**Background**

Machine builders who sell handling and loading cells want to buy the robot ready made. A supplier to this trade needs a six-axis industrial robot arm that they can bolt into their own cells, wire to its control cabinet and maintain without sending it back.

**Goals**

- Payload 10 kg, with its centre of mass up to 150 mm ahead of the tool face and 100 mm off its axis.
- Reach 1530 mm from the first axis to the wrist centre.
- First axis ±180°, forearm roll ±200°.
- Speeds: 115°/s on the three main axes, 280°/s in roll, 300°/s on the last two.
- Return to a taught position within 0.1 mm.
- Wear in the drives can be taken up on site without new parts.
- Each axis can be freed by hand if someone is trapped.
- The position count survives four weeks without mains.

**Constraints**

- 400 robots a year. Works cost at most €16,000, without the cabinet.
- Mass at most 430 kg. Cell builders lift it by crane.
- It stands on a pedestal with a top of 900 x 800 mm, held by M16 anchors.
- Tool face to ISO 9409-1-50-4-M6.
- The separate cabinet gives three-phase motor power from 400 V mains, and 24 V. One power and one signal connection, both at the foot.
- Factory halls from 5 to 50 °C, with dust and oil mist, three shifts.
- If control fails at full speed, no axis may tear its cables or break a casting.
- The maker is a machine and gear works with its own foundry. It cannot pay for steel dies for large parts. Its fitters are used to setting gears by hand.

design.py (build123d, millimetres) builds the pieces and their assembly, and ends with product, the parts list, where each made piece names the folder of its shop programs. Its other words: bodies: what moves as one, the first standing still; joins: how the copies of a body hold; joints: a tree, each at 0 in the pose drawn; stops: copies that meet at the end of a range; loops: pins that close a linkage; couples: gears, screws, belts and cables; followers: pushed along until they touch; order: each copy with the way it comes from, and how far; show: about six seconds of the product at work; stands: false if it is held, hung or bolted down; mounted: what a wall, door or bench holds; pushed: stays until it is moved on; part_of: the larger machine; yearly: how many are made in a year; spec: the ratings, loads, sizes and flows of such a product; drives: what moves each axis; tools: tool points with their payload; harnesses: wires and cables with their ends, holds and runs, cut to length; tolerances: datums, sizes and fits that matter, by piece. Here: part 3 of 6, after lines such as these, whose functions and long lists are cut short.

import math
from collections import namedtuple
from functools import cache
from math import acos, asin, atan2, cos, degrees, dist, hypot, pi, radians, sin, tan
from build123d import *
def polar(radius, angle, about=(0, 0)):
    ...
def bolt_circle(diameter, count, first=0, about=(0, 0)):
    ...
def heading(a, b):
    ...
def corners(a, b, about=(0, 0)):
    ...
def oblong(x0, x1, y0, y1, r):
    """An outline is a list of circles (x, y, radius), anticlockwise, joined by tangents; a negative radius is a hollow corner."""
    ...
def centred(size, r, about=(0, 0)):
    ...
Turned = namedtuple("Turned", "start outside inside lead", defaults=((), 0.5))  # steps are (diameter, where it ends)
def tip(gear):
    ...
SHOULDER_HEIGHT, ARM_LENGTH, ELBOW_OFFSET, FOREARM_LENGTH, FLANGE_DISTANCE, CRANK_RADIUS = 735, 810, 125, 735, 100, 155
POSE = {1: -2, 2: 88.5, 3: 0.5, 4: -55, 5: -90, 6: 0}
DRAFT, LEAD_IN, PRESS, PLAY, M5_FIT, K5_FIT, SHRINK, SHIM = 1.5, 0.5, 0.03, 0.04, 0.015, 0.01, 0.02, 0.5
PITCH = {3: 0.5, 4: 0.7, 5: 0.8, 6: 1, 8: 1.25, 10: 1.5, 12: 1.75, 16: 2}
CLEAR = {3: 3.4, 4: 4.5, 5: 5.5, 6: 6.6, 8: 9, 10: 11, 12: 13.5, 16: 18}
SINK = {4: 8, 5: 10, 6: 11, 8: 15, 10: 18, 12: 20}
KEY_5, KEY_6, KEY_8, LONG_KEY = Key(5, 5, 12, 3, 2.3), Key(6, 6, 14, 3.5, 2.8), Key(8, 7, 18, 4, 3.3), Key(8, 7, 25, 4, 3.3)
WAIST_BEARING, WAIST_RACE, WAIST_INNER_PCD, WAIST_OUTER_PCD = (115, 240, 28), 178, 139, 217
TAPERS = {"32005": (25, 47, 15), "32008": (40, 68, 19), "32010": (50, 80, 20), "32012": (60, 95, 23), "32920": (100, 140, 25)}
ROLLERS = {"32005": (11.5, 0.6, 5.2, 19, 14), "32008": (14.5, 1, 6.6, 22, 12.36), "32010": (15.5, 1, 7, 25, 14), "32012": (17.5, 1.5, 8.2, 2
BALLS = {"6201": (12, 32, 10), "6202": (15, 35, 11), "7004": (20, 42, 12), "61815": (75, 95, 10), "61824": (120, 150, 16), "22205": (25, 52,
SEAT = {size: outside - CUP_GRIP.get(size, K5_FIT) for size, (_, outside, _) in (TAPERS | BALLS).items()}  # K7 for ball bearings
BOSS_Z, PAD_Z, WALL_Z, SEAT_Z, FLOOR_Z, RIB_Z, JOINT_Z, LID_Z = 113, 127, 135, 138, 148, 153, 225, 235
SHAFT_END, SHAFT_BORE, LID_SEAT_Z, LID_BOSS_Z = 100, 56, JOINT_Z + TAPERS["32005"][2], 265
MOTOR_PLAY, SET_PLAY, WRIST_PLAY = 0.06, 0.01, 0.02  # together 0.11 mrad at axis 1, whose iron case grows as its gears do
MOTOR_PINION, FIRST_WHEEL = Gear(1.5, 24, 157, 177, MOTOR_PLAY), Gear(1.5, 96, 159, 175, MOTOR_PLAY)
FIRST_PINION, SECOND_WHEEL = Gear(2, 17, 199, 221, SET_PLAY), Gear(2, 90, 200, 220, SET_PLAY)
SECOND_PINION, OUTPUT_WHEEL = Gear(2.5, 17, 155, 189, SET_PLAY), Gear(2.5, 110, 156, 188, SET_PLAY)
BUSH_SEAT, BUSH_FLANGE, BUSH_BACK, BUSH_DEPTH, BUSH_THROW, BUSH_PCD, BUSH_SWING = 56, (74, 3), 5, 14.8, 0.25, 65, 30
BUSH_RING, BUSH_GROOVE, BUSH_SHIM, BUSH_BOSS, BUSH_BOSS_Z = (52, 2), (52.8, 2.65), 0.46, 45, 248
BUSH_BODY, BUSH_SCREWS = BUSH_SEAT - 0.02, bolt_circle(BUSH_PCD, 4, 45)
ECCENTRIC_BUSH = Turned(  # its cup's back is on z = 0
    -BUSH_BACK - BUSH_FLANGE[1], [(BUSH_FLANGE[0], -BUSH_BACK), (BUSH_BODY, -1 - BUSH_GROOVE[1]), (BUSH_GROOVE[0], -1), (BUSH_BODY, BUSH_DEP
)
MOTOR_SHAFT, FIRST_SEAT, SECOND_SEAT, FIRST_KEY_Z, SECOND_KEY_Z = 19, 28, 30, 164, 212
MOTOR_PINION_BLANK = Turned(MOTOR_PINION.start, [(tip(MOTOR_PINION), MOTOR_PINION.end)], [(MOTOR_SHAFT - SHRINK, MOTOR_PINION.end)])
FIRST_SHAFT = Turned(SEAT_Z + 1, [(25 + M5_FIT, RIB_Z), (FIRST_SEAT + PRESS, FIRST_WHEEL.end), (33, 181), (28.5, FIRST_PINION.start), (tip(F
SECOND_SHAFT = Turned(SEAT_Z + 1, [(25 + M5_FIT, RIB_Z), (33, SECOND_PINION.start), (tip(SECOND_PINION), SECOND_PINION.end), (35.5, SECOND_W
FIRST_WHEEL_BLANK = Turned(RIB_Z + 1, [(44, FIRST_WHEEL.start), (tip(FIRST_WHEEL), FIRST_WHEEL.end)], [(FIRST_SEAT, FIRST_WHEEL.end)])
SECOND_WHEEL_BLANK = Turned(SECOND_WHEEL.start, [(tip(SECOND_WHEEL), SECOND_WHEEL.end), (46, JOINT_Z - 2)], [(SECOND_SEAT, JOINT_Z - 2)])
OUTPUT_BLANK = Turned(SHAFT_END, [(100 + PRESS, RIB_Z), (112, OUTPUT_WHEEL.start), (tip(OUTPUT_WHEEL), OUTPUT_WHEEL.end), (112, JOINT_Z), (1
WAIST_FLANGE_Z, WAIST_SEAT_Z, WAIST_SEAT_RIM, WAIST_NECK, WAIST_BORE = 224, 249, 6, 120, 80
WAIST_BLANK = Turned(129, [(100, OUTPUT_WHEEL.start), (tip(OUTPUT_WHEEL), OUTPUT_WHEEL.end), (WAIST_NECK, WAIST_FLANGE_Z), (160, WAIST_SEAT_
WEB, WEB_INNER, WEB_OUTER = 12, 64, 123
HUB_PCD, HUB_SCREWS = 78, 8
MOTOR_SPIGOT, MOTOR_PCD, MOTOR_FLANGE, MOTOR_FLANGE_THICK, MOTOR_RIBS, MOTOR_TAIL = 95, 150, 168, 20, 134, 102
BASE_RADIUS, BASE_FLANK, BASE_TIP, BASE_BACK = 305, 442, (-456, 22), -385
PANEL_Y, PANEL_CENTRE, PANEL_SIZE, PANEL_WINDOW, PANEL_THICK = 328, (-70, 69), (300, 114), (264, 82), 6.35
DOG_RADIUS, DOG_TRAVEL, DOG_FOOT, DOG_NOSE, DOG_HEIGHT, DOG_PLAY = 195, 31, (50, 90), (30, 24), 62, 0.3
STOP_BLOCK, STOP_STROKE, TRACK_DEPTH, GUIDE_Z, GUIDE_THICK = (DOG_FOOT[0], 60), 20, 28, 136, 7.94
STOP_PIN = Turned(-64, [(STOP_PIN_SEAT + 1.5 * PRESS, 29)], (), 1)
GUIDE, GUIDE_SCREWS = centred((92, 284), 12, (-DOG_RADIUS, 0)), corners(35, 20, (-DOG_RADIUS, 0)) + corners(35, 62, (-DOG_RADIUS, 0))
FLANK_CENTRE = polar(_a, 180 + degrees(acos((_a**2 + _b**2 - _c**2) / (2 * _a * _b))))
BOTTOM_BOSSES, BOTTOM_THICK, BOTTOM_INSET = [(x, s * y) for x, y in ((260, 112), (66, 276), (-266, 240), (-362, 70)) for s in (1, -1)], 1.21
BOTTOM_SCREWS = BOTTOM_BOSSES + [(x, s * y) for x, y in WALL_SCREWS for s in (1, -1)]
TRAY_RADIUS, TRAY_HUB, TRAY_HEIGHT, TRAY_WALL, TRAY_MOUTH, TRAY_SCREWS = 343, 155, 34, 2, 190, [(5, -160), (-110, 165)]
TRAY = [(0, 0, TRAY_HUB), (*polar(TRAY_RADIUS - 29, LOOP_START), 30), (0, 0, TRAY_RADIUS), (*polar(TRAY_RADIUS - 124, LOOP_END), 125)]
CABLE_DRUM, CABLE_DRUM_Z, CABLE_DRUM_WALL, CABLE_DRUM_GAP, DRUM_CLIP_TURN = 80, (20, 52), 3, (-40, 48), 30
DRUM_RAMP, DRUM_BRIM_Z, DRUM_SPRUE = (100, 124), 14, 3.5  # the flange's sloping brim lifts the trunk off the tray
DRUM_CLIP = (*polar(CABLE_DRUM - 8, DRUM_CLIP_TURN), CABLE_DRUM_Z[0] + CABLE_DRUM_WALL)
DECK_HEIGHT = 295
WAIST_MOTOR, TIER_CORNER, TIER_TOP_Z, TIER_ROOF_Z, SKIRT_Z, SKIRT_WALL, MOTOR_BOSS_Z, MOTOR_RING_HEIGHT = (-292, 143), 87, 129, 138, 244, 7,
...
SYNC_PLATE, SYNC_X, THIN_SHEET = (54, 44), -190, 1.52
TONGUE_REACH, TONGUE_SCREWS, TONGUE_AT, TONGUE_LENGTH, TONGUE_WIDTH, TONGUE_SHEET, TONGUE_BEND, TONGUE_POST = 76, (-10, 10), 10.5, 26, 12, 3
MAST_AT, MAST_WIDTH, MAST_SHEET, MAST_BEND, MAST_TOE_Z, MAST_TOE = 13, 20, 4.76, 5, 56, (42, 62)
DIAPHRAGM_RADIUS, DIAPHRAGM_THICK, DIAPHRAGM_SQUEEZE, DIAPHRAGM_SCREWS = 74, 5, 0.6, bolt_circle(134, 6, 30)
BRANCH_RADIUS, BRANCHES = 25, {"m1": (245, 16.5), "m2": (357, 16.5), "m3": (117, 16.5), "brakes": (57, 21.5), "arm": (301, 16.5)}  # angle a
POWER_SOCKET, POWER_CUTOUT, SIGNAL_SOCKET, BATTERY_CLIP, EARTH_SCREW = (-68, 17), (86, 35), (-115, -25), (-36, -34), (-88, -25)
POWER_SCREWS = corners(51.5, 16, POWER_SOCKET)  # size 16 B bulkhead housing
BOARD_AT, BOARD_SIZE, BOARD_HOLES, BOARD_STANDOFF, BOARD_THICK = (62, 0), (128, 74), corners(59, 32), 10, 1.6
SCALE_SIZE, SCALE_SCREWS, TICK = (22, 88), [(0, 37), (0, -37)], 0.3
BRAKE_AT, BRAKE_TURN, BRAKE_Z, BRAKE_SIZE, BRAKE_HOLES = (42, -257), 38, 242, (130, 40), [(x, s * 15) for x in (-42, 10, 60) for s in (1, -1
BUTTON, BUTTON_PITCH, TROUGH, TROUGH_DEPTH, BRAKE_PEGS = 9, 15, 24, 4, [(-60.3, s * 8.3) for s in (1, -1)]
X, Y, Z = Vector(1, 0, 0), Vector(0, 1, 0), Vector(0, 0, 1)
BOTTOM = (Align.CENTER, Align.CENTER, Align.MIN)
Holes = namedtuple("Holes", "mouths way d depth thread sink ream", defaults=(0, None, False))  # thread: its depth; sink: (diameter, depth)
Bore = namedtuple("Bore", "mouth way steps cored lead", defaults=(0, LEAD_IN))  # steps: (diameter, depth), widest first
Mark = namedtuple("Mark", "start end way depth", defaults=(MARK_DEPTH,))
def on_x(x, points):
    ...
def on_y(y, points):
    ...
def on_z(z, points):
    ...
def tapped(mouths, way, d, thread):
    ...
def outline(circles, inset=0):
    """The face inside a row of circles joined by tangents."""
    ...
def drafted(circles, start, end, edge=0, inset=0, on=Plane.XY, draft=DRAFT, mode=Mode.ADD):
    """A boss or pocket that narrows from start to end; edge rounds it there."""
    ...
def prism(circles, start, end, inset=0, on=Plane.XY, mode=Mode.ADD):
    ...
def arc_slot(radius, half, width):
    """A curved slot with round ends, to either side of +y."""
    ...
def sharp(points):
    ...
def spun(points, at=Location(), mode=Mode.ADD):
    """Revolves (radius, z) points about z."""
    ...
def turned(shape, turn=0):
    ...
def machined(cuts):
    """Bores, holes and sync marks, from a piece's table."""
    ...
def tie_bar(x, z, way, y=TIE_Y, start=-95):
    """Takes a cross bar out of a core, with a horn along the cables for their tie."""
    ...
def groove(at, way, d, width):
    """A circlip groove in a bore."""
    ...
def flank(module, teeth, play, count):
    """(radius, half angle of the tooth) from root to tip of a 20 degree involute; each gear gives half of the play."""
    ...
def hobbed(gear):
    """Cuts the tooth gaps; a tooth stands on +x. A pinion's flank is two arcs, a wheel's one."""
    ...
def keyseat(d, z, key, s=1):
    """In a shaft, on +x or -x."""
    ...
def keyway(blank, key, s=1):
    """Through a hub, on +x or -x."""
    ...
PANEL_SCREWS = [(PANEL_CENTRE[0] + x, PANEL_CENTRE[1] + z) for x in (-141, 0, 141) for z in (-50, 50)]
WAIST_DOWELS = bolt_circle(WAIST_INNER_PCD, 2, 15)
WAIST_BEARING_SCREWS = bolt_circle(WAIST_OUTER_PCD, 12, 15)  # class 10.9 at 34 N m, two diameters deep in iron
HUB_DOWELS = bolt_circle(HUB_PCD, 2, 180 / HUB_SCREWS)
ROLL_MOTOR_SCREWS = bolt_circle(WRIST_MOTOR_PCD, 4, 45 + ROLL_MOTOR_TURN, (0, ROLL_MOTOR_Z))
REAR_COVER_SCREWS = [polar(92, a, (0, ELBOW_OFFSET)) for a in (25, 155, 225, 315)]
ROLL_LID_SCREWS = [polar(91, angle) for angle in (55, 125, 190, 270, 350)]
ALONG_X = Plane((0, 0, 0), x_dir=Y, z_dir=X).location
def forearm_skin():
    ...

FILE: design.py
@cache
def forearm_room():
    with BuildPart() as room:
        spun([(0, FOREARM_START + 18), (62, FOREARM_START + 18), (TUBE_RADIUS - FOREARM_WALL, FOREARM_START + 34), (FOREARM_TIP_RADIUS - FOREARM_WALL, FOREARM_END + 5), (0, FOREARM_END + 5)], ALONG_X)
        prism(sharp(corners(600, 100)), FOREARM_WALL - FOREARM_FLAT, FOREARM_FLAT - FOREARM_WALL, mode=Mode.INTERSECT)
        for y, z in WRIST_SCREWS + WRIST_DOWELS:
            prism([(y, z, 8), (1.2 * y, 1.2 * z, 14)], FOREARM_END - 26, FOREARM_END + 5, on=Plane.YZ, mode=Mode.SUBTRACT)
        prism([(0, 0, FOREARM_PILOT / 2 - 4)], FOREARM_START - 5, FOREARM_START + 20, on=Plane.YZ)
        prism(oblong(*SERVICE_WINDOW, 8), 50, FOREARM_FLAT + 5)
        tie_bar(*FOREARM_TIE, -X)
    return room.part


FOREARM_CUTS = {
    "pilot": Bore((FOREARM_START, 0, 0), X, [(FOREARM_PILOT, 19)], FOREARM_PILOT - 10),
    "flange screws": tapped(on_x(FOREARM_START, bolt_circle(FOREARM_PCD, 8, 22.5)), X, 8, 21),
    "wrist screws": tapped(on_x(FOREARM_END, WRIST_SCREWS), -X, 8, 16),
    "wrist dowels": Holes(on_x(FOREARM_END, WRIST_DOWELS), -X, 8, 14, ream=True),
    "lid screws": tapped(on_z(FOREARM_FLAT, SERVICE_SCREWS), -Z, 4, 9),
    "accessory screws": tapped(on_z(-FOREARM_FLAT, FOREARM_SCREWS), Z, 4, 9),
    "sync mark": Mark(*on_z(TUBE_RADIUS, [(FOREARM_START - 1, 0), (FOREARM_START + 9, 0)]), -Z),
}


def make_forearm():
    with BuildPart() as forearm:
        add(forearm_skin())
        add(forearm_room(), mode=Mode.SUBTRACT)
        machined(FOREARM_CUTS)
    return forearm.part


@cache
def wrist_housing_skin():
    with BuildPart() as skin:
        for s in (1, -1):
            drafted([(0, 0, WRIST_RADIUS), (-300, 0, WRIST_RADIUS)], 0, s * WRIST_HALF, edge=WRIST_CORNER, on=Plane.XZ, draft=1.1)
        spun([(0, WRIST_BACK), (FOREARM_TIP_RADIUS - 0.5, WRIST_BACK), (FOREARM_TIP_RADIUS - 0.5, WRIST_SHOULDER), (115, WRIST_SHOULDER + 20), (115, 80), (0, 80)], ALONG_X, Mode.INTERSECT)
    return skin.part


@cache
def wrist_housing_room():
    with BuildPart() as room:
        prism(sharp([(80, 75), *SLOT_SLOPE[::-1], *((x, -z) for x, z in SLOT_SLOPE), (80, -75)]), -SLOT_HALF - SLOT_RELIEF, SLOT_HALF + SLOT_RELIEF, on=Plane.XZ)
        for s in (1, -1):
            prism([(0, 0, SLOT_PAD)], s * SLOT_HALF, s * WRIST_HALF, on=Plane.XZ, mode=Mode.SUBTRACT)
        prism([(-108, 46, 10), (-180, 46, 10), (-180, -46, 10), (-108, -46, 10), (-82, -14, 10), (-82, 14, 10)], -34, 34, on=Plane.XZ)
        prism(oblong(-30, 30, -24, 24, 8), WRIST_BACK - 5, -185, on=Plane.YZ)
    return room.part


WRIST_GEAR_ROOM = ([(-DRIVE_Y, 0, 19), (DRIVE_Y, 0, 19)], WRIST_BACK, WRIST_BACK + 22)
CORNER_POCKETS = [(oblong(WRIST_BACK + WRIST_FLANGE, WRIST_SHOULDER, *sorted((t * 33, t * 85)), 7), s * WRIST_HALF, s * 44) for s in (1, -1) for t in (1, -1)]
SYNC_SEAT = (oblong(WRIST_BACK - 10, SYNC_X + SYNC_PLATE[0] / 2 + 1, -30, 30, 7), -WRIST_RADIUS - 1, -FOREARM_FLAT)
DRIVE_GROOVES = [((DRIVE_REAR_BEARING, s * DRIVE_Y, 0), -X, 37, 1.6) for s in (1, -1)]  # DIN 472, 35
WRIST_BUFFER_AT, INTO_SLOPE = polar(15, heading(*SLOT_SLOPE), SLOT_SLOPE[0]), polar(1, heading(*SLOT_SLOPE) + 90)
WRIST_HOUSING_CUTS = {
    **{f"cheek {s}": Bore((0, s * WRIST_HALF, 0), -s * Y, [(126, WRIST_HALF - CHEEK_SEAT)], 0, 0) for s in (1, -1)},
    **{f"gear room and pivot seat {s}": Bore((0, s * CHEEK_SEAT, 0), -s * Y, [(CHEEK_ROOM, CHEEK_SEAT - CHEEK_FLOOR), (SEAT["61815"], CHEEK_SEAT - CHEEK_FLOOR + BALLS["61815"][2]), (89, CHEEK_SEAT - SLOT_HALF + 3)]) for s in (1, -1)},
    **{f"drive shaft bore {s}": Bore((WRIST_GEAR_ROOM[2], s * DRIVE_Y, 0), X, [(SEAT["6202"], 16), (32.5, 132), (SEAT["6201"], 145), (28, 149)]) for s in (1, -1)},  # relieved between the seats
    **{f"cover screws {s}": tapped(on_y(s * CHEEK_SEAT, bolt_circle(CHEEK_COVER_PCD, 6, 30)), -s * Y, 4, 10) for s in (1, -1)},
    "forearm screws": Holes(on_x(WRIST_BACK, WRIST_SCREWS), X, CLEAR[8], WRIST_FLANGE + 1),
    "motor plate screws": tapped(on_x(WRIST_BACK, PLATE_SCREWS), X, 6, 14),
    "dowels": Holes(on_x(WRIST_BACK, WRIST_DOWELS), X, 8, 14, ream=True),
    "carriers' dowels": Holes(on_x(WRIST_BACK, PLATE_DOWELS), X, 8, 14, ream=True),
    "sync plate screw": tapped([(SYNC_X, 0, -FOREARM_FLAT)], Z, 3, 6),
    "grease plug": Holes([(-109, DRIVE_Y, -WRIST_RADIUS)], Z, 8, 54, 17, (22, 6)),
    "vent screw": Holes([(-186, 29, -WRIST_RADIUS)], Z, 4, 16, 12, (9, 3)),
    **{f"buffer {s}": tapped([(WRIST_BUFFER_AT[0], 0, s * WRIST_BUFFER_AT[1])], Vector(INTO_SLOPE[0], 0, s * INTO_SLOPE[1]), WRIST_BUFFER.stud, WRIST_BUFFER.length + 2) for s in (1, -1)},
    "sync mark": Mark(*on_x(WRIST_RADIUS - 0.8, [(SLOT_HALF, 0), (SLOT_HALF + 17, 0)]), -X),
}


def make_wrist_housing():
    with BuildPart() as housing:
        add(wrist_housing_skin())
        add(wrist_housing_room(), mode=Mode.SUBTRACT)
        prism(*WRIST_GEAR_ROOM, on=Plane.YZ, mode=Mode.SUBTRACT)
        for pocket in CORNER_POCKETS:
            prism(*pocket, on=Plane.XZ, mode=Mode.SUBTRACT)
        prism(*SYNC_SEAT, mode=Mode.SUBTRACT)
        machined(WRIST_HOUSING_CUTS)
        for ring in DRIVE_GROOVES:
            groove(*ring)
    return housing.part


TILT_BODY_CUTS = {
    "seal and front bearing seat": Bore((TILT_NOSE, 0, 0), -X, [(52, 7.5), (SEAT["32005"], TILT_NOSE - FLANGE_SEATS[1]), (41, TILT_NOSE - FLANGE_SEATS[0] + 1)]),
    "gear room and rear bearing seat": Bore((TILT_BACK, 0, 0), X, [(TILT_ROOM, 70), (SEAT["32005"], FLANGE_SEATS[0] - TILT_BACK)]),
    **{f"trunnion pilot {s}": Bore((0, s * TILT_HALF, 0), -s * Y, [(TRUNNION_PILOT, TILT_HALF + 1)], 0, 0.3) for s in (1, -1)},
    **{f"trunnion screws {s}": tapped(on_y(s * TILT_HALF, TRUNNION_SCREWS), -s * Y, 4, 10.5) for s in (1, -1)},
    "trunnion dowels": Holes(on_y(-TILT_HALF, TRUNNION_DOWELS), Y, 4, 9, ream=True),
    "sync mark of axes 5 and 6": Mark(*on_y(TILT_NECK / 2, [(WRIST_RADIUS - 6, 0), (TILT_NOSE + 1, 0)]), -Y),
}


def make_tilting_body():
    with BuildPart() as body:
        prism(TILT_SIDE, -TILT_HALF, TILT_HALF, on=Plane.XZ)
        spun([(TILT_NECK / 2, TILT_SHOULDER), (60, TILT_SHOULDER), (60, TILT_NOSE), (TILT_NECK / 2, TILT_NOSE)], ALONG_X, Mode.SUBTRACT)
        machined(TILT_BODY_CUTS)
    return body.part


PLATE_END = [*((x, y, 8) for x, y in MOTOR_CARRIER_SCREWS[2:]), (DRIVE_Y - 4, 0, 24), *((x, y, 8) for x, y in MOTOR_CARRIER_SCREWS[:2])]

PLATE_OUTLINE = [(s * x, s * y, r) for s in (1, -1) for x, y, r in PLATE_END]
MOTOR_CARRIER_OUTLINE = PLATE_END + [(3.5, 41, 3), (3.5, -41, 3)]
MOTOR_PLATE_CUTS = {
    **{f"way for the pinion {s}": Bore((s * WRIST_MOTOR_Y, 0, PLATE_THICK), -Z, [(tip(WRIST_PINION) + 3, PLATE_THICK + 1)], 0, 0) for s in (1, -1)},
    "screws": Holes(on_z(PLATE_THICK, PLATE_SCREWS), -Z, CLEAR[6], PLATE_THICK),
    "dowels": Holes(on_z(PLATE_THICK, PLATE_DOWELS), -Z, 8, PLATE_THICK + 1, ream=True),
}
MOTOR_CARRIER_CUTS = {
    "motor seat": Bore((WRIST_MOTOR_Y, 0, MOTOR_CARRIER_THICK), -Z, [(WRIST_SPIGOT + PLAY, MOTOR_CARRIER_THICK + 1)], 0, 0),
    "motor screws": Holes(on_z(MOTOR_CARRIER_THICK, bolt_circle(WRIST_MOTOR_PCD, 4, 45, (WRIST_MOTOR_Y, 0))), -Z, CLEAR[5], MOTOR_CARRIER_THICK, sink=(9.5, 5.5)),
    "clamp screws": Holes(on_z(MOTOR_CARRIER_THICK, MOTOR_CARRIER_SCREWS), -Z, 7, MOTOR_CARRIER_THICK),
    "dowel": Holes(on_z(MOTOR_CARRIER_THICK, [MOTOR_CARRIER_DOWEL]), -Z, 8, MOTOR_CARRIER_THICK + 1, ream=True),
}


def make_motor_plate():
    with BuildPart() as plate:
        prism(PLATE_OUTLINE, 0, PLATE_THICK)
        machined(MOTOR_PLATE_CUTS)
    return plate.part


def make_motor_carrier():
    with BuildPart() as carrier:
        prism(MOTOR_CARRIER_OUTLINE, 0, MOTOR_CARRIER_THICK)
        machined(MOTOR_CARRIER_CUTS)
    return carrier.part


BRACKET_EYE = BALANCER_FOOT[1] - DECK_HEIGHT
BRACKET_OUTLINE = [(43, 0, 0), (40, BRACKET_EAR - 3, 3), (26, BRACKET_EAR + 8.5, -8.5), (0, BRACKET_EYE, 17.5), (-26, BRACKET_EAR + 8.5, -8.5), (-40, BRACKET_EAR - 3, 3), (-43, 0, 0)]
BRACKET_CUTS = {
    "pin seat": Bore((0, BRACKET_EYE, BRACKET_THICK), -Z, [(BALANCER_SEAT, BRACKET_THICK + 1)]),
    "screws": Holes([(x, BRACKET_EAR, BRACKET_THICK / 2) for x in BRACKET_SCREWS], -Y, CLEAR[8], BRACKET_EAR),
}


def make_balancer_bracket():
    with BuildPart() as bracket:
        prism(BRACKET_OUTLINE, 0, BRACKET_THICK)
        machined(BRACKET_CUTS)
    return bracket.part


# ======== Gears and shafts
def web_recess(face, inner, run_out=0):
    """The forged hollow on one side of an output wheel's web; face is -1 or 1."""
    middle, half = (OUTPUT_WHEEL.start + OUTPUT_WHEEL.end) / 2, (OUTPUT_WHEEL.end - OUTPUT_WHEEL.start) / 2 + run_out
    flare = (half - WEB / 2) * tan(radians(12))
    section = [(inner + 7, WEB / 2 + 5, 5), (WEB_OUTER - 7, WEB / 2 + 5, 5), (WEB_OUTER - 3 + flare, half, 0), (inner + 3 - flare, half, 0)]
    add(Solid.revolve(Plane.XZ * outline([(r, middle + face * z, edge) for r, z, edge in section][::face]), 360, Axis.Z), mode=Mode.SUBTRACT)


def output_wheel(blank, recesses, cuts):
    with BuildPart() as wheel:
        turned(blank)
        for recess in recesses:
            web_recess(*recess)
        machined(cuts)
        hobbed(OUTPUT_WHEEL)
    return wheel.part


OUTPUT_RECESSES, WAIST_RECESSES = [(-1, WEB_INNER), (1, WEB_INNER + 6)], [(-1, WEB_INNER), (1, 92)]
HUB_DOWEL_HOLES, HALF_SHAFT = Holes(on_z(SHAFT_END, HUB_DOWELS), Z, 8, 14, ream=True), (LID_BOSS_Z - SHAFT_END) / 2 + 1
SHOULDER_WHEEL_CUTS = {"arm screws": tapped(on_z(SHAFT_END, bolt_circle(HUB_PCD, HUB_SCREWS)), Z, 10, 20), "dowels": HUB_DOWEL_HOLES}
CRANK_WHEEL_CUTS = {
    "screws from the crank end": Holes(on_z(SHAFT_END, bolt_circle(HUB_PCD, HUB_SCREWS)), Z, CLEAR[10], HALF_SHAFT),
    "screws from the outer end": Holes(on_z(LID_BOSS_Z, bolt_circle(HUB_PCD, HUB_SCREWS)), -Z, CLEAR[10], HALF_SHAFT),
    "dowels": HUB_DOWEL_HOLES,
}
# Oil stands on the waist wheel's flange, so its holes are blind
WAIST_WHEEL_CUTS = {"base screws": tapped(on_z(WAIST_SEAT_Z, bolt_circle(WAIST_INNER_PCD, 12)), -Z, 8, 18), "dowels": Holes(on_z(WAIST_SEAT_Z, WAIST_DOWELS), -Z, 8, 14, ream=True)}


def make_shoulder_wheel():
    return output_wheel(OUTPUT_BLANK, OUTPUT_RECESSES, SHOULDER_WHEEL_CUTS)


def make_crank_wheel():
    return output_wheel(OUTPUT_BLANK, OUTPUT_RECESSES, CRANK_WHEEL_CUTS)


def make_waist_wheel():
    return output_wheel(WAIST_BLANK, WAIST_RECESSES, WAIST_WHEEL_CUTS)


def lathe_piece(shape, cuts=None, gear=None, hub_key=None, keyseats=()):
    with BuildPart() as piece:
        turned(shape, 90 * (len(keyseats) > 1))
        machined(cuts or {})
        for seat in keyseats:
            keyseat(*seat)
        if hub_key:
            keyway(shape, hub_key)
        if gear:
            hobbed(gear)
    return piece.part


def lightening(gear, pcd):
    return {"lightening holes": Holes(on_z(gear.end, bolt_circle(pcd, 6, 30)), -Z, 25, gear.end - gear.start)}


FIRST_WHEEL_CUTS, SECOND_WHEEL_CUTS = lightening(FIRST_WHEEL, 90), lightening(SECOND_WHEEL, 112)
FIRST_KEYSEAT, SECOND_KEYSEAT = (FIRST_SEAT, FIRST_KEY_Z, KEY_8), (SECOND_SEAT, SECOND_KEY_Z, KEY_8)
ROLL_KEYSEATS, TILT_KEYSEAT = [(d, z, KEY_6) for d, z in ROLL_KEYS], (BEND_SEAT, (BEND_HUB + BEVEL_WHEEL_BACK - 1) / 2, LONG_KEY)
CROSS_KEYSEATS = [[(CROSS_SEAT, z, KEY_6, s) for s in (1, -1)] for z in CROSS_KEYS]


def make_motor_pinion():
    return lathe_piece(MOTOR_PINION_BLANK, gear=MOTOR_PINION, hub_key=KEY_6)


def make_first_wheel():
    return lathe_piece(FIRST_WHEEL_BLANK, FIRST_WHEEL_CUTS, FIRST_WHEEL, KEY_8)


def make_first_shaft():
    return lathe_piece(FIRST_SHAFT, gear=FIRST_PINION, keyseats=[FIRST_KEYSEAT])


def make_second_wheel():
    return lathe_piece(SECOND_WHEEL_BLANK, SECOND_WHEEL_CUTS, SECOND_WHEEL, KEY_8)


def make_second_shaft():
    return lathe_piece(SECOND_SHAFT, gear=SECOND_PINION, keyseats=[SECOND_KEYSEAT])


def make_wrist_pinion():
    return lathe_piece(WRIST_PINION_BLANK, gear=WRIST_PINION, hub_key=KEY_5)


_centre, _screw = (0, ELBOW_OFFSET), ROLL_MOTOR_SCREWS[2]
ROLL_WHEEL_CUTS = {"way to the motor's screw": Holes(on_z(ROLL_WHEEL.end, bolt_circle(2 * dist(_centre, _screw), 2, heading(_centre, _screw) - POSE[4])), -Z, 9.5, ROLL_WHEEL.end - ROLL_WHEEL.start)}


def make_roll_wheel():
    return lathe_piece(ROLL_WHEEL_BLANK, ROLL_WHEEL_CUTS, ROLL_WHEEL, KEY_6)


def make_roll_shaft():
    return lathe_piece(ROLL_SHAFT, keyseats=ROLL_KEYSEATS)


def make_roll_liner():
    return lathe_piece(ROLL_LINER)


def make_liner_bush():
    return lathe_piece(LINER_BUSH)


ROLL_FLANGE_CUTS = {
    "forearm screws": Holes(on_z(ROLL_FLANGE.outside[0][1], bolt_circle(FOREARM_PCD, 8, 22.5)), Z, CLEAR[8], 22, sink=(SINK[8], 9)),
    "stop pin": Holes(on_z(ROLL_FLANGE.outside[0][1], [ROLL_PIN]), Z, 8, 15, ream=True),
}


def make_roll_flange():
    return lathe_piece(ROLL_FLANGE, ROLL_FLANGE_CUTS, hub_key=KEY_6)


DRIVE_SHAFT_CUTS = {
    "pinion's socket": Holes([(0, 0, DRIVE_FRONT_BEARING)], -Z, PINION_SHANK[0] - K5_FIT, PINION_SHANK[1] + DRIVE_FRONT_BEARING + 2, ream=True),
    "cross pin": Holes([(DRIVE_SHAFT.outside[-1][0] / 2, 0, -PINION_PIN)], -X, 4, DRIVE_SHAFT.outside[-1][0] + 1, ream=True),
}


def make_drive_shaft():
    return lathe_piece(DRIVE_SHAFT, DRIVE_SHAFT_CUTS, keyseats=[DRIVE_KEY])


def end_screw(z, way, d=5, thread=11):
    return tapped([(0, 0, z)], way, d, thread)


TRUNNION_CUTS = {"screws": Holes(on_z(TRUNNION_FACE, TRUNNION_SCREWS), -Z, CLEAR[4], TRUNNION_FACE - TILT_HALF, sink=(SINK[4], 4.5))}
BEND_DOWELS = Holes(on_z(TRUNNION_FACE, TRUNNION_DOWELS), -Z, 4, TRUNNION_FACE - TILT_HALF, ream=True)  # they carry the torque of axis 5
JACKING_THREADS = tapped(on_z(TRUNNION_FACE, bolt_circle(TRUNNION_PCD, 2)), -Z, 5, TRUNNION_FACE - TILT_HALF + 2)  # two screws here push a trunnion out, to change its shim
INNER_END, OUTER_END, FLANGE_END = end_screw(CROSS_SHAFT.start, Z), end_screw(CROSS_SHAFT.outside[0][1], -Z), end_screw(TOOL_FLANGE.start, Z, 8, 19)
PIN_END, CAP_THREAD = end_screw(ROD_PIN.outside[-1][1], -Z, 10, 20), end_screw(TILT_CAP.start, Z, 8, 15)
TOOL_FLANGE_CUTS = {  # ISO 9409-1-50-4-M6
    "tool screws": tapped(on_z(FLANGE_DISTANCE, bolt_circle(50, 4, 45)), -Z, 6, 15),
    "tool dowel": Holes([(25, 0, FLANGE_DISTANCE)], -Z, 6, 14, ream=True),
    "sync mark": Mark((TILT_NECK / 2, 0, TILT_NOSE), (TILT_NECK / 2, 0, FLANGE_DISTANCE - 3), -X),
}


def make_bend_trunnion():
    return lathe_piece(TILT_TRUNNION, TRUNNION_CUTS | {"end": OUTER_END, "dowels": BEND_DOWELS, "jacks": JACKING_THREADS}, keyseats=[TILT_KEYSEAT])


def make_hollow_trunnion():
    return lathe_piece(HOLLOW_TRUNNION, TRUNNION_CUTS | {"jacks": JACKING_THREADS})


def make_cross_shaft():
    return lathe_piece(CROSS_SHAFT, {"inner": INNER_END, "outer": OUTER_END}, keyseats=sum(CROSS_KEYSEATS, []))


def make_tool_flange():
    return lathe_piece(TOOL_FLANGE, TOOL_FLANGE_CUTS | {"end": FLANGE_END}, keyseats=CROSS_KEYSEATS[0])


# ======== Pins, rings and caps
BUSH_CUTS = {
    "cup seat": Bore((BUSH_THROW, 0, BUSH_DEPTH), -Z, [(TAPERS["32005"][1] - K5_FIT, BUSH_DEPTH)], ECCENTRIC_BUSH.inside[-1][0]),
    "pin spanner's holes": Holes(on_z(ECCENTRIC_BUSH.start, bolt_circle(36, 2, 90)), Z, 4, 3.5),
    "dot on the side of the throw": Holes([(25, 0, ECCENTRIC_BUSH.start)], Z, 2, 0.5),
}


def bush_slots(width):
    return [Pos(0, 0, ECCENTRIC_BUSH.start) * Rot(0, 0, heading((0, 0), at) - 90) * arc_slot(BUSH_PCD / 2, BUSH_SWING, width) for at in BUSH_SCREWS]


def make_eccentric_bush():
    with BuildPart() as bush:
        turned(ECCENTRIC_BUSH)
        machined(BUSH_CUTS)
        for slot in bush_slots(CLEAR[4]):
            extrude(slot, BUSH_FLANGE[1], dir=Z, mode=Mode.SUBTRACT)
    return bush.part


def make_balancer_pin():
    return lathe_piece(BALANCER_PIVOT)


CARRIER_CUTS = {"studs, with room to settle": Holes(on_z(BOSS_Z, CARRIER_STUDS), Z, 10, PAD_Z - BOSS_Z)}


def make_bearing_carrier():
    return lathe_piece(CARRIER, CARRIER_CUTS)


MOTOR_RING_CUTS = {"motor screws": Holes(on_z(MOTOR_RING_HEIGHT, bolt_circle(MOTOR_PCD, 4, 45)), -Z, CLEAR[8], MOTOR_RING_HEIGHT)}


def make_motor_ring():
    return lathe_piece(MOTOR_RING, MOTOR_RING_CUTS)


def make_motor_cap():
    with BuildPart() as cap:
        Cylinder(CAP_DIAMETER / 2, CAP_HEIGHT, align=BOTTOM)
        fillet(cap.faces().sort_by(Axis.Z)[0].edges(), CAP_CORNER + CAP_THICK)
        offset(amount=-CAP_THICK, openings=cap.faces().sort_by(Axis.Z)[-1])
        Hole(CLEAR[6] / 2)
    return cap.part


def make_stop_pin():
    return lathe_piece(STOP_PIN)


def make_stop_dog():
    with BuildPart() as dog:
        prism(centred(DOG_FOOT, 5), 0, TRACK_DEPTH)
        prism(centred(DOG_NOSE, 4), TRACK_DEPTH, DOG_HEIGHT)
    return dog.part


def make_crank_pilot():
    return lathe_piece(CRANK_PILOT)


def make_cable_tube():  # leads the cables past the roll wheel
    return lathe_piece(CABLE_TUBE)


def make_rod_pin():
    return lathe_piece(ROD_PIN, {"end": PIN_END})


def make_rod_spacer():
    return lathe_piece(ROD_SPACER)


def make_elbow_stub():
    return lathe_piece(ELBOW_STUB)


def make_elbow_cap():
    return lathe_piece(ELBOW_CAP)


def make_pin_cap():
    return lathe_piece(PIN_CAP)


ROLL_LID_CUTS = {
    "screws": Holes(on_z(ROLL_LID.start, ROLL_LID_SCREWS), Z, CLEAR[4], 9),
    "rear cover screws": Holes([(y, z - ELBOW_OFFSET, ROLL_LID.start) for y, z in REAR_COVER_SCREWS], Z, CLEAR[5], 9),
    "cable tube": Bore((0, CABLE_HOLE_Z - ELBOW_OFFSET, ROLL_LID.start), Z, [(26.4, 12)]),
    "bracket posts": tapped([(TONGUE_REACH, y, ROLL_LID.start) for y in TONGUE_SCREWS], Z, 5, 14),
    "grease and vent plugs": tapped(on_z(ROLL_LID.start, [polar(68, angle) for angle in (130, 310)]), Z, 8, 15),
}


def make_roll_gear_lid():
    return lathe_piece(ROLL_LID, ROLL_LID_CUTS)


def make_roll_dog():
    with BuildPart() as dog:
        extrude(arc_slot(ROLL_TRACK, ROLL_DOG_HALF, ROLL_PLUG[0] - 0.4), ROLL_DOG_HEIGHT, dir=Z)
    return dog.part


def make_cone_spacer():
    return lathe_piece(CONE_SPACER)


CHEEK_COVER_CUTS = {"screws": Holes(on_z(CHEEK_COVER.outside[1][1], bolt_circle(CHEEK_COVER_PCD, 6, 30)), -Z, CLEAR[4], 4)}


def make_cheek_cover():
    return lathe_piece(CHEEK_COVER, CHEEK_COVER_CUTS)


def make_tilt_cap():
    return lathe_piece(TILT_CAP, {"grease plug": CAP_THREAD})


# ======== Sheet metal: outline, thickness, round holes (x, y, diameter), windows, engraved ticks
Sheet = namedtuple("Sheet", "outline thick holes windows ticks", defaults=((), ()))


def sized(points, d):
    return [(x, y, d) for x, y in points]


BOARD_POSTS = [(BOARD_AT[0] + x, BOARD_AT[1] + y) for x, y in BOARD_HOLES]
PANEL_HOLES = [(x - PANEL_CENTRE[0], z - PANEL_CENTRE[1]) for x, z in PANEL_SCREWS]
CONNECTOR_PLATE = Sheet(centred(PANEL_SIZE, 6), PANEL_THICK, sized(PANEL_HOLES, CLEAR[5]) + sized([SIGNAL_SOCKET], 16.2), [centred(POWER_CUTOUT, 3, POWER_SOCKET)])
CONNECTOR_PLATE_CUTS = {"socket screws": tapped(on_z(0, POWER_SCREWS), Z, 4, 9), "clip and earth screws": tapped(on_z(0, [BATTERY_CLIP, EARTH_SCREW]), Z, 5, 9), "board posts": Holes(on_z(0, BOARD_POSTS), Z, CLEAR[3], 8)}
STOP_GUIDE = Sheet(GUIDE, GUIDE_THICK, sized(GUIDE_SCREWS, CLEAR[8]), [centred((DOG_NOSE[0] + 2, DOG_NOSE[1] + 2 * (DOG_TRAVEL + STOP_STROKE)), 4, (-DOG_RADIUS, 0))])
BOTTOM_FLANK = [(*FLANK_CENTRE, BASE_FLANK - BOTTOM_INSET - 0.5), (*polar(BASE_FLANK - BOTTOM_INSET - 12, 138.5, FLANK_CENTRE), 12)]
BOTTOM_PLATE = Sheet([(0, 0, BASE_RADIUS - BOTTOM_INSET), *BOTTOM_FLANK, *((x, -y, r) for x, y, r in BOTTOM_FLANK[::-1])], BOTTOM_THICK, sized(BOTTOM_SCREWS + TRAY_SCREWS, CLEAR[5]))
BUSH_SHIM_RING = Sheet([(0, 0, BUSH_FLANGE[0] / 2)], BUSH_SHIM, sized(BUSH_SCREWS, CLEAR[4]) + [(0, 0, BUSH_SEAT + 0.5)])
HATCH_LID = Sheet([(x, y, r + HATCH_RIM) for x, y, r in oblong(*HATCH, 8)], LID_THICK, sized(HATCH_SCREWS, CLEAR[5]))
ARM_LID = Sheet([(x, y, r + HATCH_RIM) for x, y, r in ARM_HATCH], LID_THICK, sized(ARM_HATCH_SCREWS, CLEAR[5]))
SERVICE_LID = Sheet([(x, y, r + 13) for x, y, r in oblong(*SERVICE_WINDOW, 2)], THIN_SHEET, sized(SERVICE_SCREWS, CLEAR[4]))
WRIST_SYNC_PLATE = Sheet(centred(SYNC_PLATE, 1.5), THIN_SHEET, [(0, 0, CLEAR[3])], (), [((14, 0), (25, 0))])
WAIST_SCALE = Sheet(centred(SCALE_SIZE, 2), THIN_SHEET, sized(SCALE_SCREWS, CLEAR[3]), (), [((-9, y), (0 if y else 7, y)) for y in range(-25, 26, 5)])
LIFTING_PLATE = Sheet(  # engraved with two plumb slings under a beam, and with the arm at its zero
    centred(LIFT_PLATE_SIZE, 2), THIN_SHEET, sized([(x, 0) for x in LIFT_SCREWS], CLEAR[3]), (),
    [((-13, 13), (-3, 13)), ((-12, 11.5), (-12, -3)), ((-4, 11.5), (-4, -3)), ((-13, -5), (-3, -5)), ((4, -13), (4, 5)), ((5.5, 6.5), (13, 6.5))],
)
COVER_GASKET = Sheet([(x, y, r + 2) for x, y, r in EGG], COVER_SEAL, [], [[(x, y, r - 6) for x, y, r in EGG]])
TONGUE_ROOT = TONGUE_AT + 2 * TONGUE_SHEET + TONGUE_BEND
TONGUE_FOOT = [(TONGUE_REACH, 10, 8), (TONGUE_ROOT, TONGUE_WIDTH / 2, 0), (TONGUE_ROOT, -TONGUE_WIDTH / 2, 0), (TONGUE_REACH, -10, 8)]
MAST_ROOT = MAST_AT + 2 * MAST_SHEET + MAST_BEND
MAST_FOOT = [TONGUE_FOOT[0], (MAST_ROOT, MAST_WIDTH / 2, 0), (MAST_ROOT, -MAST_WIDTH / 2, 0), TONGUE_FOOT[-1]]
MAST_TOE_SCREWS = tapped([(x, 0, MAST_TOE_Z - DECK_HEIGHT) for x in MAST_TOE], Z, 5, MAST_SHEET + 2)
MAST_NOTCH = [(MAST_AT + 2.2, MAST_WIDTH / 2 - 0.8, -0.8), (MAST_ROOT, MAST_WIDTH / 2, 0), (*polar(DIAPHRAGM_RADIUS - 1.8, 15.3), 2)]
DIAPHRAGM = Sheet(
    [(0, 0, DIAPHRAGM_RADIUS), *((x, -y, r) for x, y, r in MAST_NOTCH[::-1]), *MAST_NOTCH], DIAPHRAGM_THICK,
    sized(DIAPHRAGM_SCREWS, CLEAR[4]) + [(*polar(-BRANCH_RADIUS, angle), d) for angle, d in BRANCHES.values()],
)
RING_END = [(48, 22, 2), (69, 22, 2)]
DIAPHRAGM_RING = Sheet([(0, 0, DIAPHRAGM_RADIUS), *((x, -y, r) for x, y, r in RING_END[::-1]), (0, 0, -50), *RING_END], LID_THICK, sized(DIAPHRAGM_SCREWS, CLEAR[4]))


def sheet_piece(sheet, cuts=None):
    with BuildPart() as piece:
        prism(sheet.outline, 0, sheet.thick)
        for opening in [*sheet.windows, *([(x, y, d / 2)] for x, y, d in sheet.holes)]:
            prism(opening, 0, sheet.thick, mode=Mode.SUBTRACT)
        for ends in sheet.ticks:
            prism(sized(ends, TICK / 2), sheet.thick - TICK, sheet.thick, mode=Mode.SUBTRACT)
        machined(cuts or {})
    return piece.part


def make_connector_plate():
    return sheet_piece(CONNECTOR_PLATE, CONNECTOR_PLATE_CUTS)


def make_stop_guide():
    return sheet_piece(STOP_GUIDE)


def make_bottom_plate():
    return sheet_piece(BOTTOM_PLATE)


def make_bush_shim():
    return sheet_piece(BUSH_SHIM_RING)


def make_cable_diaphragm():
    return sheet_piece(DIAPHRAGM)


def make_diaphragm_ring():
    return sheet_piece(DIAPHRAGM_RING)


def make_hatch_lid():
    return sheet_piece(HATCH_LID)


def make_arm_lid():
    return sheet_piece(ARM_LID)


def make_service_lid():
    return sheet_piece(SERVICE_LID)


def make_sync_plate():
    return sheet_piece(WRIST_SYNC_PLATE)


def make_lifting_plate():
    return sheet_piece(LIFTING_PLATE)


def make_cover_seal():
    return sheet_piece(COVER_GASKET)


def make_waist_scale():
    return sheet_piece(WAIST_SCALE)

def make_cable_bracket():  # holds the bundle on the axis of a hollow shaft
    with BuildPart() as bracket:
        t, r = TONGUE_SHEET, TONGUE_BEND
        bend = (TONGUE_AT + t + r, -r)
        prism([(TONGUE_REACH, 0, 0), (TONGUE_REACH, t, 0), (*bend, r + t), (TONGUE_AT, t - TONGUE_LENGTH, 0), (TONGUE_AT + t, t - TONGUE_LENGTH, 0), (*bend, -r)], -TONGUE_WIDTH / 2, TONGUE_WIDTH / 2, on=Plane.XZ)
        prism(TONGUE_FOOT, 0, t)
        with Locations(*[(TONGUE_REACH, y) for y in TONGUE_SCREWS]):
            Hole(CLEAR[5] / 2)
    return bracket.part


def make_cable_mast():  # turns with the stand, and leads the trunk untwisted through axis 1 to its drum in the base
    with BuildPart() as mast:
        t, r, half, toe, z = MAST_SHEET, MAST_BEND, MAST_WIDTH / 2, MAST_TOE[-1], MAST_TOE_Z - DECK_HEIGHT
        bend, heel = (MAST_AT + t + r, -r), (MAST_AT + t + r, z + t + r)
        prism([(MAST_ROOT, 0, 0), (MAST_ROOT, t, 0), (*bend, r + t), (*heel, r + t), (toe, z, 0), (toe, z + t, 0), (*heel, -r), (*bend, -r)], -half, half, on=Plane.XZ)
        prism(MAST_FOOT, 0, t)
        prism([(toe, 0, half)], z, z + t)
        machined({"foot": Holes([(TONGUE_REACH, y, t) for y in TONGUE_SCREWS], -Z, CLEAR[5], t), "toe": MAST_TOE_SCREWS})
    return mast.part


DRUM_TOWER = sized([(-x, 0) for x in MAST_TOE], MAST_WIDTH / 2 + 1)
CABLE_DRUM_CUTS = {
    "screws": Holes([(-x, 0, MAST_TOE_Z - CABLE_DRUM_WALL) for x in MAST_TOE], Z, CLEAR[5], CABLE_DRUM_WALL),
    "clip screw": Holes([DRUM_CLIP], -Z, CLEAR[5], CABLE_DRUM_WALL),
}


def cable_drum_hollows():
    """What is open from below: the dish between the brim and the sprue's stub, the tower, and the pocket of the clip's nut."""
    under = CABLE_DRUM_Z[0] - CABLE_DRUM_WALL
    with BuildPart() as hollows:
        spun([(DRUM_SPRUE / 2, DRUM_BRIM_Z), (DRUM_RAMP[1] - 2, DRUM_BRIM_Z), (DRUM_RAMP[0], under), (DRUM_SPRUE / 2 + 0.1, under)])
        drafted(DRUM_TOWER, under, MAST_TOE_Z - CABLE_DRUM_WALL, edge=1, inset=CABLE_DRUM_WALL)
        prism(sharp(bolt_circle(9.7, 6, about=DRUM_CLIP[:2])), under, CABLE_DRUM_Z[0])
    return hollows.part


def make_cable_drum():
    (floor, top), t, (flat, brim), (rib_x, rib_y) = CABLE_DRUM_Z, CABLE_DRUM_WALL, DRUM_RAMP, polar(CABLE_DRUM - 2, 128)
    with BuildPart() as drum:
        spun([(CABLE_DRUM - t, floor), (CABLE_DRUM, floor), (CABLE_DRUM - 0.6, top), (CABLE_DRUM - t + 0.6, top)])
        drafted(sized([(0, 0), *(polar(2 * CABLE_DRUM, angle) for angle in CABLE_DRUM_GAP)], 2), top, floor, mode=Mode.SUBTRACT)
        spun([(0, DRUM_BRIM_Z), (brim, DRUM_BRIM_Z), (brim, DRUM_BRIM_Z + 1.2), (flat, floor), (0, floor)])
        drafted(DRUM_TOWER, floor, MAST_TOE_Z, edge=2)
        drafted([(*DRUM_CLIP[:2], 8)], floor, DRUM_CLIP[2])
        for rib in ([(rib_x, rib_y), (rib_x, -rib_y)], [(2 - CABLE_DRUM, 0), (-MAST_TOE[1], 0)]):  # they tie the tower to the barrel
            drafted(sized(rib, 1.1), floor, floor + 15, draft=0.75)
        add(cable_drum_hollows(), mode=Mode.SUBTRACT)
        prism([(-22, 42, 20), (25, 42, 20)], floor - t, floor, mode=Mode.SUBTRACT)
        machined(CABLE_DRUM_CUTS)
    return drum.part


def tray_form(less, rim=TRAY_HEIGHT):
    """The tray's outside (less = 0) or inside (less = its wall)."""
    with BuildPart() as form:
        drafted(TRAY, rim, less, edge=9 - less, inset=less + (TRAY_HEIGHT - rim) * tan(radians(4)), draft=4)
    return form.part


def make_cable_tray():
    with BuildPart() as tray:
        add(tray_form(0))
        add(tray_form(TRAY_WALL), mode=Mode.SUBTRACT)
        split(bisect_by=Plane.XZ.offset(-TRAY_MOUTH))
        with Locations(*TRAY_SCREWS):
            Hole(CLEAR[6] / 2)
    return tray.part


def make_brake_board():
    return sheet_piece(Sheet(sharp(corners(BRAKE_SIZE[0] / 2, BRAKE_SIZE[1] / 2)), BOARD_THICK, sized(BRAKE_HOLES, 3.2) + sized(BRAKE_PEGS, 3)))


def make_measuring_board():
    return sheet_piece(Sheet(sharp(corners(BOARD_SIZE[0] / 2, BOARD_SIZE[1] / 2)), BOARD_THICK, sized(BOARD_HOLES, 3.2)))


# ======== Bought parts
SOCKET_HEAD = {3: (5.5, 2.5), 4: (7, 3), 5: (8.5, 4), 6: (10, 5), 8: (13, 6), 10: (16, 8), 12: (18, 10)}  # head, key
BUTTON_HEAD = {3: (5.7, 2), 4: (7.6, 2.5), 5: (9.5, 3), 6: (10.5, 4), 8: (14, 5)}


def hexagon(flats, start, end, mode=Mode.ADD):
    prism(sharp(bolt_circle(flats / cos(radians(30)), 6)), start, end, mode=mode)


def sleeve(bore, outside, start, end, mode=Mode.ADD):
    spun([(bore / 2, start), (outside / 2, start), (outside / 2, end), (bore / 2, end)], mode=mode)


def make_screw(d, length):
    head, key = SOCKET_HEAD[d]
    with BuildPart() as screw:
        turned(Turned(-length, [(d, 0), (head, d)], (), 0.06 * d))
        hexagon(key, 0.45 * d, d, Mode.SUBTRACT)
    return screw.part


def make_button_screw(d, length):
    head, key = BUTTON_HEAD[d]
    with BuildPart() as screw:
        spun([(0, -length), (d / 2 - 0.4, -length), (d / 2, 0.4 - length), (d / 2, 0), (head / 2, 0), (head / 2, 0.08 * d), (0.38 * head, 0.37 * d), (0.26 * head, 0.55 * d), (0, 0.55 * d)])
        hexagon(key, 0.15 * d, d, Mode.SUBTRACT)
    return screw.part


def make_e_clip():
    groove_d, outside, thick = E_CLIP
    with BuildPart() as clip:
        sleeve(groove_d, outside, 0, thick)
        with Locations((outside / 2, 0)):
            Box(outside, 0.85 * groove_d, 3 * thick, mode=Mode.SUBTRACT)
    return clip.part


def make_nut(d, flats, height):
    with BuildPart() as nut:
        hexagon(flats, 0, height)
        Hole(d / 2)
    return nut.part


def make_flange_nut():
    with BuildPart() as nut:
        hexagon(13, 0, 8)
        spun([(0, 0), (8.5, 0), (8.5, 1.2), (6, 2.4), (0, 2.4)])
        Hole(4)
    return nut.part


def make_hex_screw():
    with BuildPart() as screw:
        turned(Turned(-12, [(8, 1)]))
        hexagon(13, 0, 5.3)
    return screw.part


def make_ring_nut(d, outside, height):
    with BuildPart() as nut:
        spun([(d / 2, 0), (outside / 2 - 4.5, 0), (outside / 2, 2.5), (outside / 2, height), (d / 2, height)])
        with PolarLocations(outside / 2, 4):
            Box(5, 6, 2 * height, mode=Mode.SUBTRACT)
    return nut.part


def make_washer(bore, outside, thick):
    with BuildPart() as washer:
        sleeve(bore, outside, 0, thick)
    return washer.part


def make_shim(bore, outside, thick):
    return make_washer(bore + 0.1, outside, thick)


def make_cup_shim(bore, seat):
    return make_washer(bore, seat - 0.2, SHIM)


def make_circlip(groove_d, width, thick):
    with BuildPart() as clip:
        sleeve(groove_d - 2 * width, groove_d, 0, thick)
        with Locations((groove_d / 2, 0)):
            Box(groove_d / 2, groove_d / 4, 3 * thick, mode=Mode.SUBTRACT)
    return clip.part


def make_dowel(d, length):
    return lathe_piece(Turned(0, [(d, length)], (), 0.1 * d))


def make_stud(d, length):
    return lathe_piece(Turned(-length, [(d, 0)], (), 0.75 * PITCH[d]))


def make_key(key):
    with BuildPart() as piece:
        with BuildSketch(Plane.YZ):
            SlotOverall(key.length, key.width, rotation=90)
        extrude(amount=key.height)
    return piece.part


def make_ball_ring(size, inner):  # balls, cage and shields stay with the outer ring
    bore, outside, width = BALLS[size]
    track = bore + 0.32 * (outside - bore)
    with BuildPart() as ring:
        turned(Turned(0, [(track if inner else outside, width)], [(bore if inner else track + 0.1, width)], 0.3))
        if size in ROD_BEARINGS.values():  # its two rows are a ridge on the inner ring
            r = track / 2 + 0.05 * (not inner)
            spun([(r, 2), (r + 4, 6), (r + 4, width - 6), (r, width - 2)], mode=Mode.ADD if inner else Mode.SUBTRACT)
    return ring.part


def make_taper_ring(size, inner):
    """The cup's back is on z = 0, the cone's at the full width; rollers and cage stay with the cone."""
    (bore, outside, width), (cup, corner, roller, count, lean) = TAPERS[size], ROLLERS[size]
    pitch, low, high, long = (bore + outside) / 4, 0.13 * width, 0.81 * width, 0.68 * width
    slant = pitch / sin(radians(lean))
    apex, half = (low + high) / 2 - slant * cos(radians(lean)), atan2(roller / 2, slant)
    race = lambda z: (z - apex) * tan(radians(lean) + (-half if inner else half)) + (0.05 if inner else 0.04)
    with BuildPart() as ring:
        if inner:
            small, large, cage, flare = race(low) + 0.12 * roller, race(high) + 0.35 * roller, pitch + 0.2 * roller, 0.41 * width * tan(radians(lean))
            spun([(bore / 2, 0), (small, 0), (small, low), (race(low), low), (race(high), high), (large, high), (large, width), (bore / 2, width)])
            fillet(ring.edges().filter_by(GeomType.CIRCLE).group_by(Axis.Z)[-1].sort_by(SortBy.RADIUS)[0], corner)
            with Locations(*[Rot(0, 0, 360 * k / count) * Pos(0, 0, apex) * Rot(0, lean, 0) * Pos(0, 0, slant) for k in range(count)]):
                Cone((slant - long / 2) * tan(half), (slant + long / 2) * tan(half), long)
            spun([(cage + s * flare - thick * roller, (low + high) / 2 + s * 0.41 * width) for s, thick in ((-1, 0.12), (-1, 0), (1, 0), (1, 0.12))])
        else:
            spun([(race(0), 0), (outside / 2, 0), (outside / 2, cup), (race(cup), cup)])
            fillet(ring.edges().filter_by(GeomType.CIRCLE).group_by(Axis.Z)[0].sort_by(SortBy.RADIUS)[-1], corner)
    return ring.part


def make_waist_ring(inner):  # its crossed rollers are a ridge on the inner ring
    (bore, outside, width), track, vee = WAIST_BEARING, WAIST_RACE / 2 + (-0.03 if inner else 0.03), 8
    far = (bore if inner else outside) / 2
    with BuildPart() as ring:
        spun([(track, 0), (far, 0), (far, width), (track, width), (track, width / 2 + vee), (track + vee, width / 2), (track, width / 2 - vee)])
        if inner:
            machined({"screws": Holes(on_z(0, bolt_circle(WAIST_INNER_PCD, 12)), Z, CLEAR[8], width), "dowels": Holes(on_z(0, WAIST_DOWELS), Z, 8, width)})
        else:
            port = Holes([(*polar(far, -GREASE_ANGLE), width / 2)], Vector(polar(-1, -GREASE_ANGLE)), 3, far - track)
            machined({"screws": Holes(on_z(0, WAIST_BEARING_SCREWS), Z, CLEAR[8], width, sink=(14, 8.6)), "grease port": port})
    return ring.part


def make_shaft_seal(bore, outside, width):  # drawn as fitted; free, its case is 0.3 larger and its sprung lip 1 smaller
    """The air side is on z = 0."""
    case = [(0.93, 0), (1, 0.1), (1, 0.9), (0.93, 1), (0.72, 1), (0.72, 0.28), (0.3, 0.28), (0.4, 0.6), (0.4, 0.95), (0.23, 0.95), (0, 0.72), (0.2, 0.28), (0.22, 0)]
    with BuildPart() as seal:
        spun([((bore + a * (outside - bore)) / 2, b * width) for a, b in case])
    return seal.part


def bevel_teeth(module, teeth, mate, face, hub, back, front=None):
    """A solid straight bevel gear with its apex at the origin and its back toward +z; a tooth is on +x. A wheel's hub stands forward, to front."""
    cone = atan2(teeth, mate)
    length, virtual = module * hypot(teeth, mate) / 2, teeth / cos(cone)
    toe = 1 - face / length
    at = lambda rise, scale: (scale * (length * sin(cone) + rise * cos(cone)), scale * (length * cos(cone) - rise * sin(cone)))
    side = [(r * cos(radians(180 / virtual - a)) - module * virtual / 2, r * sin(radians(180 / virtual - a))) for r, a in flank(module, virtual, WRIST_PLAY, 6 if teeth < 30 else 3)]
    side[-1] = tuple(b + (0.3 if teeth < 30 else 0.1) * (b - a) for a, b in zip(*side[-2:]))
    section = side + [(rise, -across) for rise, across in side[::-1]]
    rim = [(at(rise, 1.05)[0], 1.05 * across, at(rise, 1.05)[1]) for rise, across in section]
    gap = Solid(Shell([Face(Wire.make_polygon(points)) for points in (rim[::-1], *([(0, 0, 0), a, b] for a, b in zip(rim, rim[1:] + rim[:1])))]))
    gap = gap.split(Plane((at(0, toe - 0.05)[0], 0, at(0, toe - 0.05)[1]), z_dir=(sin(cone), 0, cos(cone))))
    heel, nose = at(-1.8 * module, 1), tuple(round(v, 1) for v in at(-1.8 * module, toe))
    fore = [(0, nose[1])] if front is None else [(0, front), (hub / 2, front), (hub / 2, nose[1])]
    rear = [(hub / 2, heel[1] + 2), (hub / 2, back)] if front is None else [(heel[0] - 2, back)]
    spun([*fore, nose, at(module, toe), at(module, 1), heel, *rear, (0, back)])
    add([Rot(0, 0, 360 * (k + 0.5) / teeth) * gap for k in range(teeth)], mode=Mode.SUBTRACT)


def keyed_bore(d, start, end, key, sides):
    sleeve(0, d + K5_FIT - SHRINK, start, end, Mode.SUBTRACT)
    for s in sides:
        keyway(Turned(start, [(d, end)], [(d, end)]), key, s)


def make_bevel_pinion():
    d, end = PINION_SHANK
    with BuildPart() as pinion:
        bevel_teeth(BEVEL_MODULE, BEVEL_PINION, BEVEL_WHEEL, BEVEL_FACE, 18, BEVEL_PINION_BACK)
        turned(Turned(BEVEL_PINION_BACK - 1, [(d + K5_FIT, end)]))
        machined({"cross pin": Holes([(d, 0, PINION_PIN)], -X, 4, 2 * d)})
    return pinion.part


def make_bevel_wheel(bore, hub_start, key, sides):
    front, back = hub_start - DRIVE_Y, BEVEL_WHEEL_BACK - DRIVE_Y
    with BuildPart() as wheel:
        bevel_teeth(BEVEL_MODULE, BEVEL_WHEEL, BEVEL_PINION, BEVEL_FACE, bore + 16, back, front)
        keyed_bore(bore, front, back, key, sides)
        machined({"puller": tapped(on_z(back, PULLER_THREADS), -Z, 6, back - front)})
    return wheel.part


def make_mitre_gear():
    with BuildPart() as gear:
        bevel_teeth(MITRE_MODULE, MITRE_TEETH, MITRE_TEETH, MITRE_FACE, 34, MITRE_ENDS[1])
        keyed_bore(CROSS_SEAT, *MITRE_ENDS, KEY_6, (1, -1))
    return gear.part


def ribbed_motor(ribs, length, nose):
    """Servo with brake and resolver. The flange's face is on z = 0 and the shaft points to +z."""
    r, t = MOTOR_RIBS / 2, MOTOR_FLANGE_THICK
    fins = [(radius, -z - dz) for z in range(t + 5, ribs - 6, RIB_PITCH) for radius, dz in ((r - 6, 0), (r - 0.8, 1.5), (r, 3), (r - 0.8, 4.5), (r - 6, 6))]
    front = [(0, -20), (12.55, -20), (12.55, nose), (27, nose), (27, 3.5), (MOTOR_SPIGOT / 2, 3.5), (MOTOR_SPIGOT / 2, 0), (MOTOR_FLANGE / 2, 0), (MOTOR_FLANGE / 2, 3 - t), (MOTOR_FLANGE / 2 - 1.5, -t), (r - 6, -t)]
    spun(front + fins + [(r - 6, -ribs), (MOTOR_TAIL / 2, -ribs - 6), (MOTOR_TAIL / 2, 6 - length), (MOTOR_TAIL / 2 - 6, -length), (0, -length)])
    machined({"screws": Holes(on_z(-t, bolt_circle(MOTOR_PCD, 4, 45)), Z, CLEAR[8], t, sink=(14, 8))})


WAIST_MOTOR_FACE = MOTOR_BOSS_Z - MOTOR_RING_HEIGHT
WAIST_MOTOR_TOP, WAIST_SOCKET_Z, WAIST_SOCKET_TURN = -WAIST_MOTOR_LENGTH - CAP_HEIGHT + CAP_THICK - 1, -222, -35 - WAIST_MOTOR_TURN


def make_waist_motor():
    side = Plane.XZ.rotated((0, 0, WAIST_SOCKET_TURN))
    with BuildPart() as motor:
        ribbed_motor(WAIST_MOTOR_RIBS, WAIST_MOTOR_LENGTH, 84)
        prism(oblong(-40, 40, -WAIST_MOTOR_RIBS, -MOTOR_FLANGE_THICK - 2, 1), FIN_FLAT, MOTOR_RIBS, on=Plane.XZ.rotated((0, 0, -WAIST_MOTOR_TURN)), mode=Mode.SUBTRACT)
        sleeve(0, 68, WAIST_MOTOR_TOP, -WAIST_MOTOR_LENGTH)
        for z in TAIL_SEAMS:
            sleeve(MOTOR_TAIL - 2, MOTOR_TAIL + 2, -z - 1, -z + 1, Mode.SUBTRACT)
        drafted(oblong(-24, 24, -WAIST_MOTOR_LENGTH + 14, WAIST_SOCKET_Z + 20, 9), -40, -MOTOR_TAIL / 2 - 5, edge=4, on=side)
        prism([(0, WAIST_SOCKET_Z, 9)], -MOTOR_TAIL / 2 - 5, -MOTOR_TAIL / 2 + 6, on=side, mode=Mode.SUBTRACT)
        machined({"cap screw": end_screw(WAIST_MOTOR_TOP, Z, 6, 12)})
    return motor.part


ARM_SOCKET = (MOTOR_TAIL / 2 + 16, 0, 26 - ARM_MOTOR_LENGTH)


def make_arm_motor():
    x, _, z = ARM_SOCKET
    with BuildPart() as motor:
        ribbed_motor(ARM_MOTOR_RIBS, ARM_MOTOR_LENGTH, 4)
        drafted(oblong(-24, 24, z - 18, z + 18, 9), 40, x, edge=3, on=Plane.YZ)
        prism([(0, z, 9)], x - 11, x, on=Plane.YZ, mode=Mode.SUBTRACT)
    return motor.part


def motor_shaft(neck, d, shoulder, end, key):
    with BuildPart() as shaft:
        turned(Turned(-19.95, [(neck, shoulder), (d, end)]))
        add(Pos(d / 2 - key.shaft_depth, 0, (shoulder + end) / 2) * make_key(key))
    return shaft.part


def make_main_rotor(face):
    return motor_shaft(25, MOTOR_SHAFT, MOTOR_PINION.start - face, MOTOR_PINION.end - face, KEY_6)


def make_wrist_motor():
    r = WRIST_MOTOR / 2
    with BuildPart() as motor:
        spun([(0, -20), (8.55, -20), (8.55, 3), (WRIST_SPIGOT / 2, 3), (WRIST_SPIGOT / 2, 0), (r, 0), (r, -55), (r - 2, -57), (r, -59), (r, -150), (r - 1, -151), (r - 1, 2 - WRIST_MOTOR_LENGTH), (r - 3, -WRIST_MOTOR_LENGTH), (0, -WRIST_MOTOR_LENGTH)])
        machined({"screws": tapped(on_z(0, bolt_circle(WRIST_MOTOR_PCD, 4, 45)), -Z, 5, 13)})
    return motor.part


def make_wrist_rotor():
    return motor_shaft(17, WRIST_MOTOR_SHAFT, WRIST_PINION.start, WRIST_PINION.end, KEY_5)


PLUG_ELBOW, PLUG_TAIL = 22, 24


def make_motor_plug():
    with BuildPart() as plug:
        turned(Turned(-10, [(18, 0), (28, PLUG_ELBOW + 13)], (), 3))
        prism([(0, PLUG_ELBOW, 11)], 0, PLUG_TAIL, on=Plane.YZ)
    return plug.part
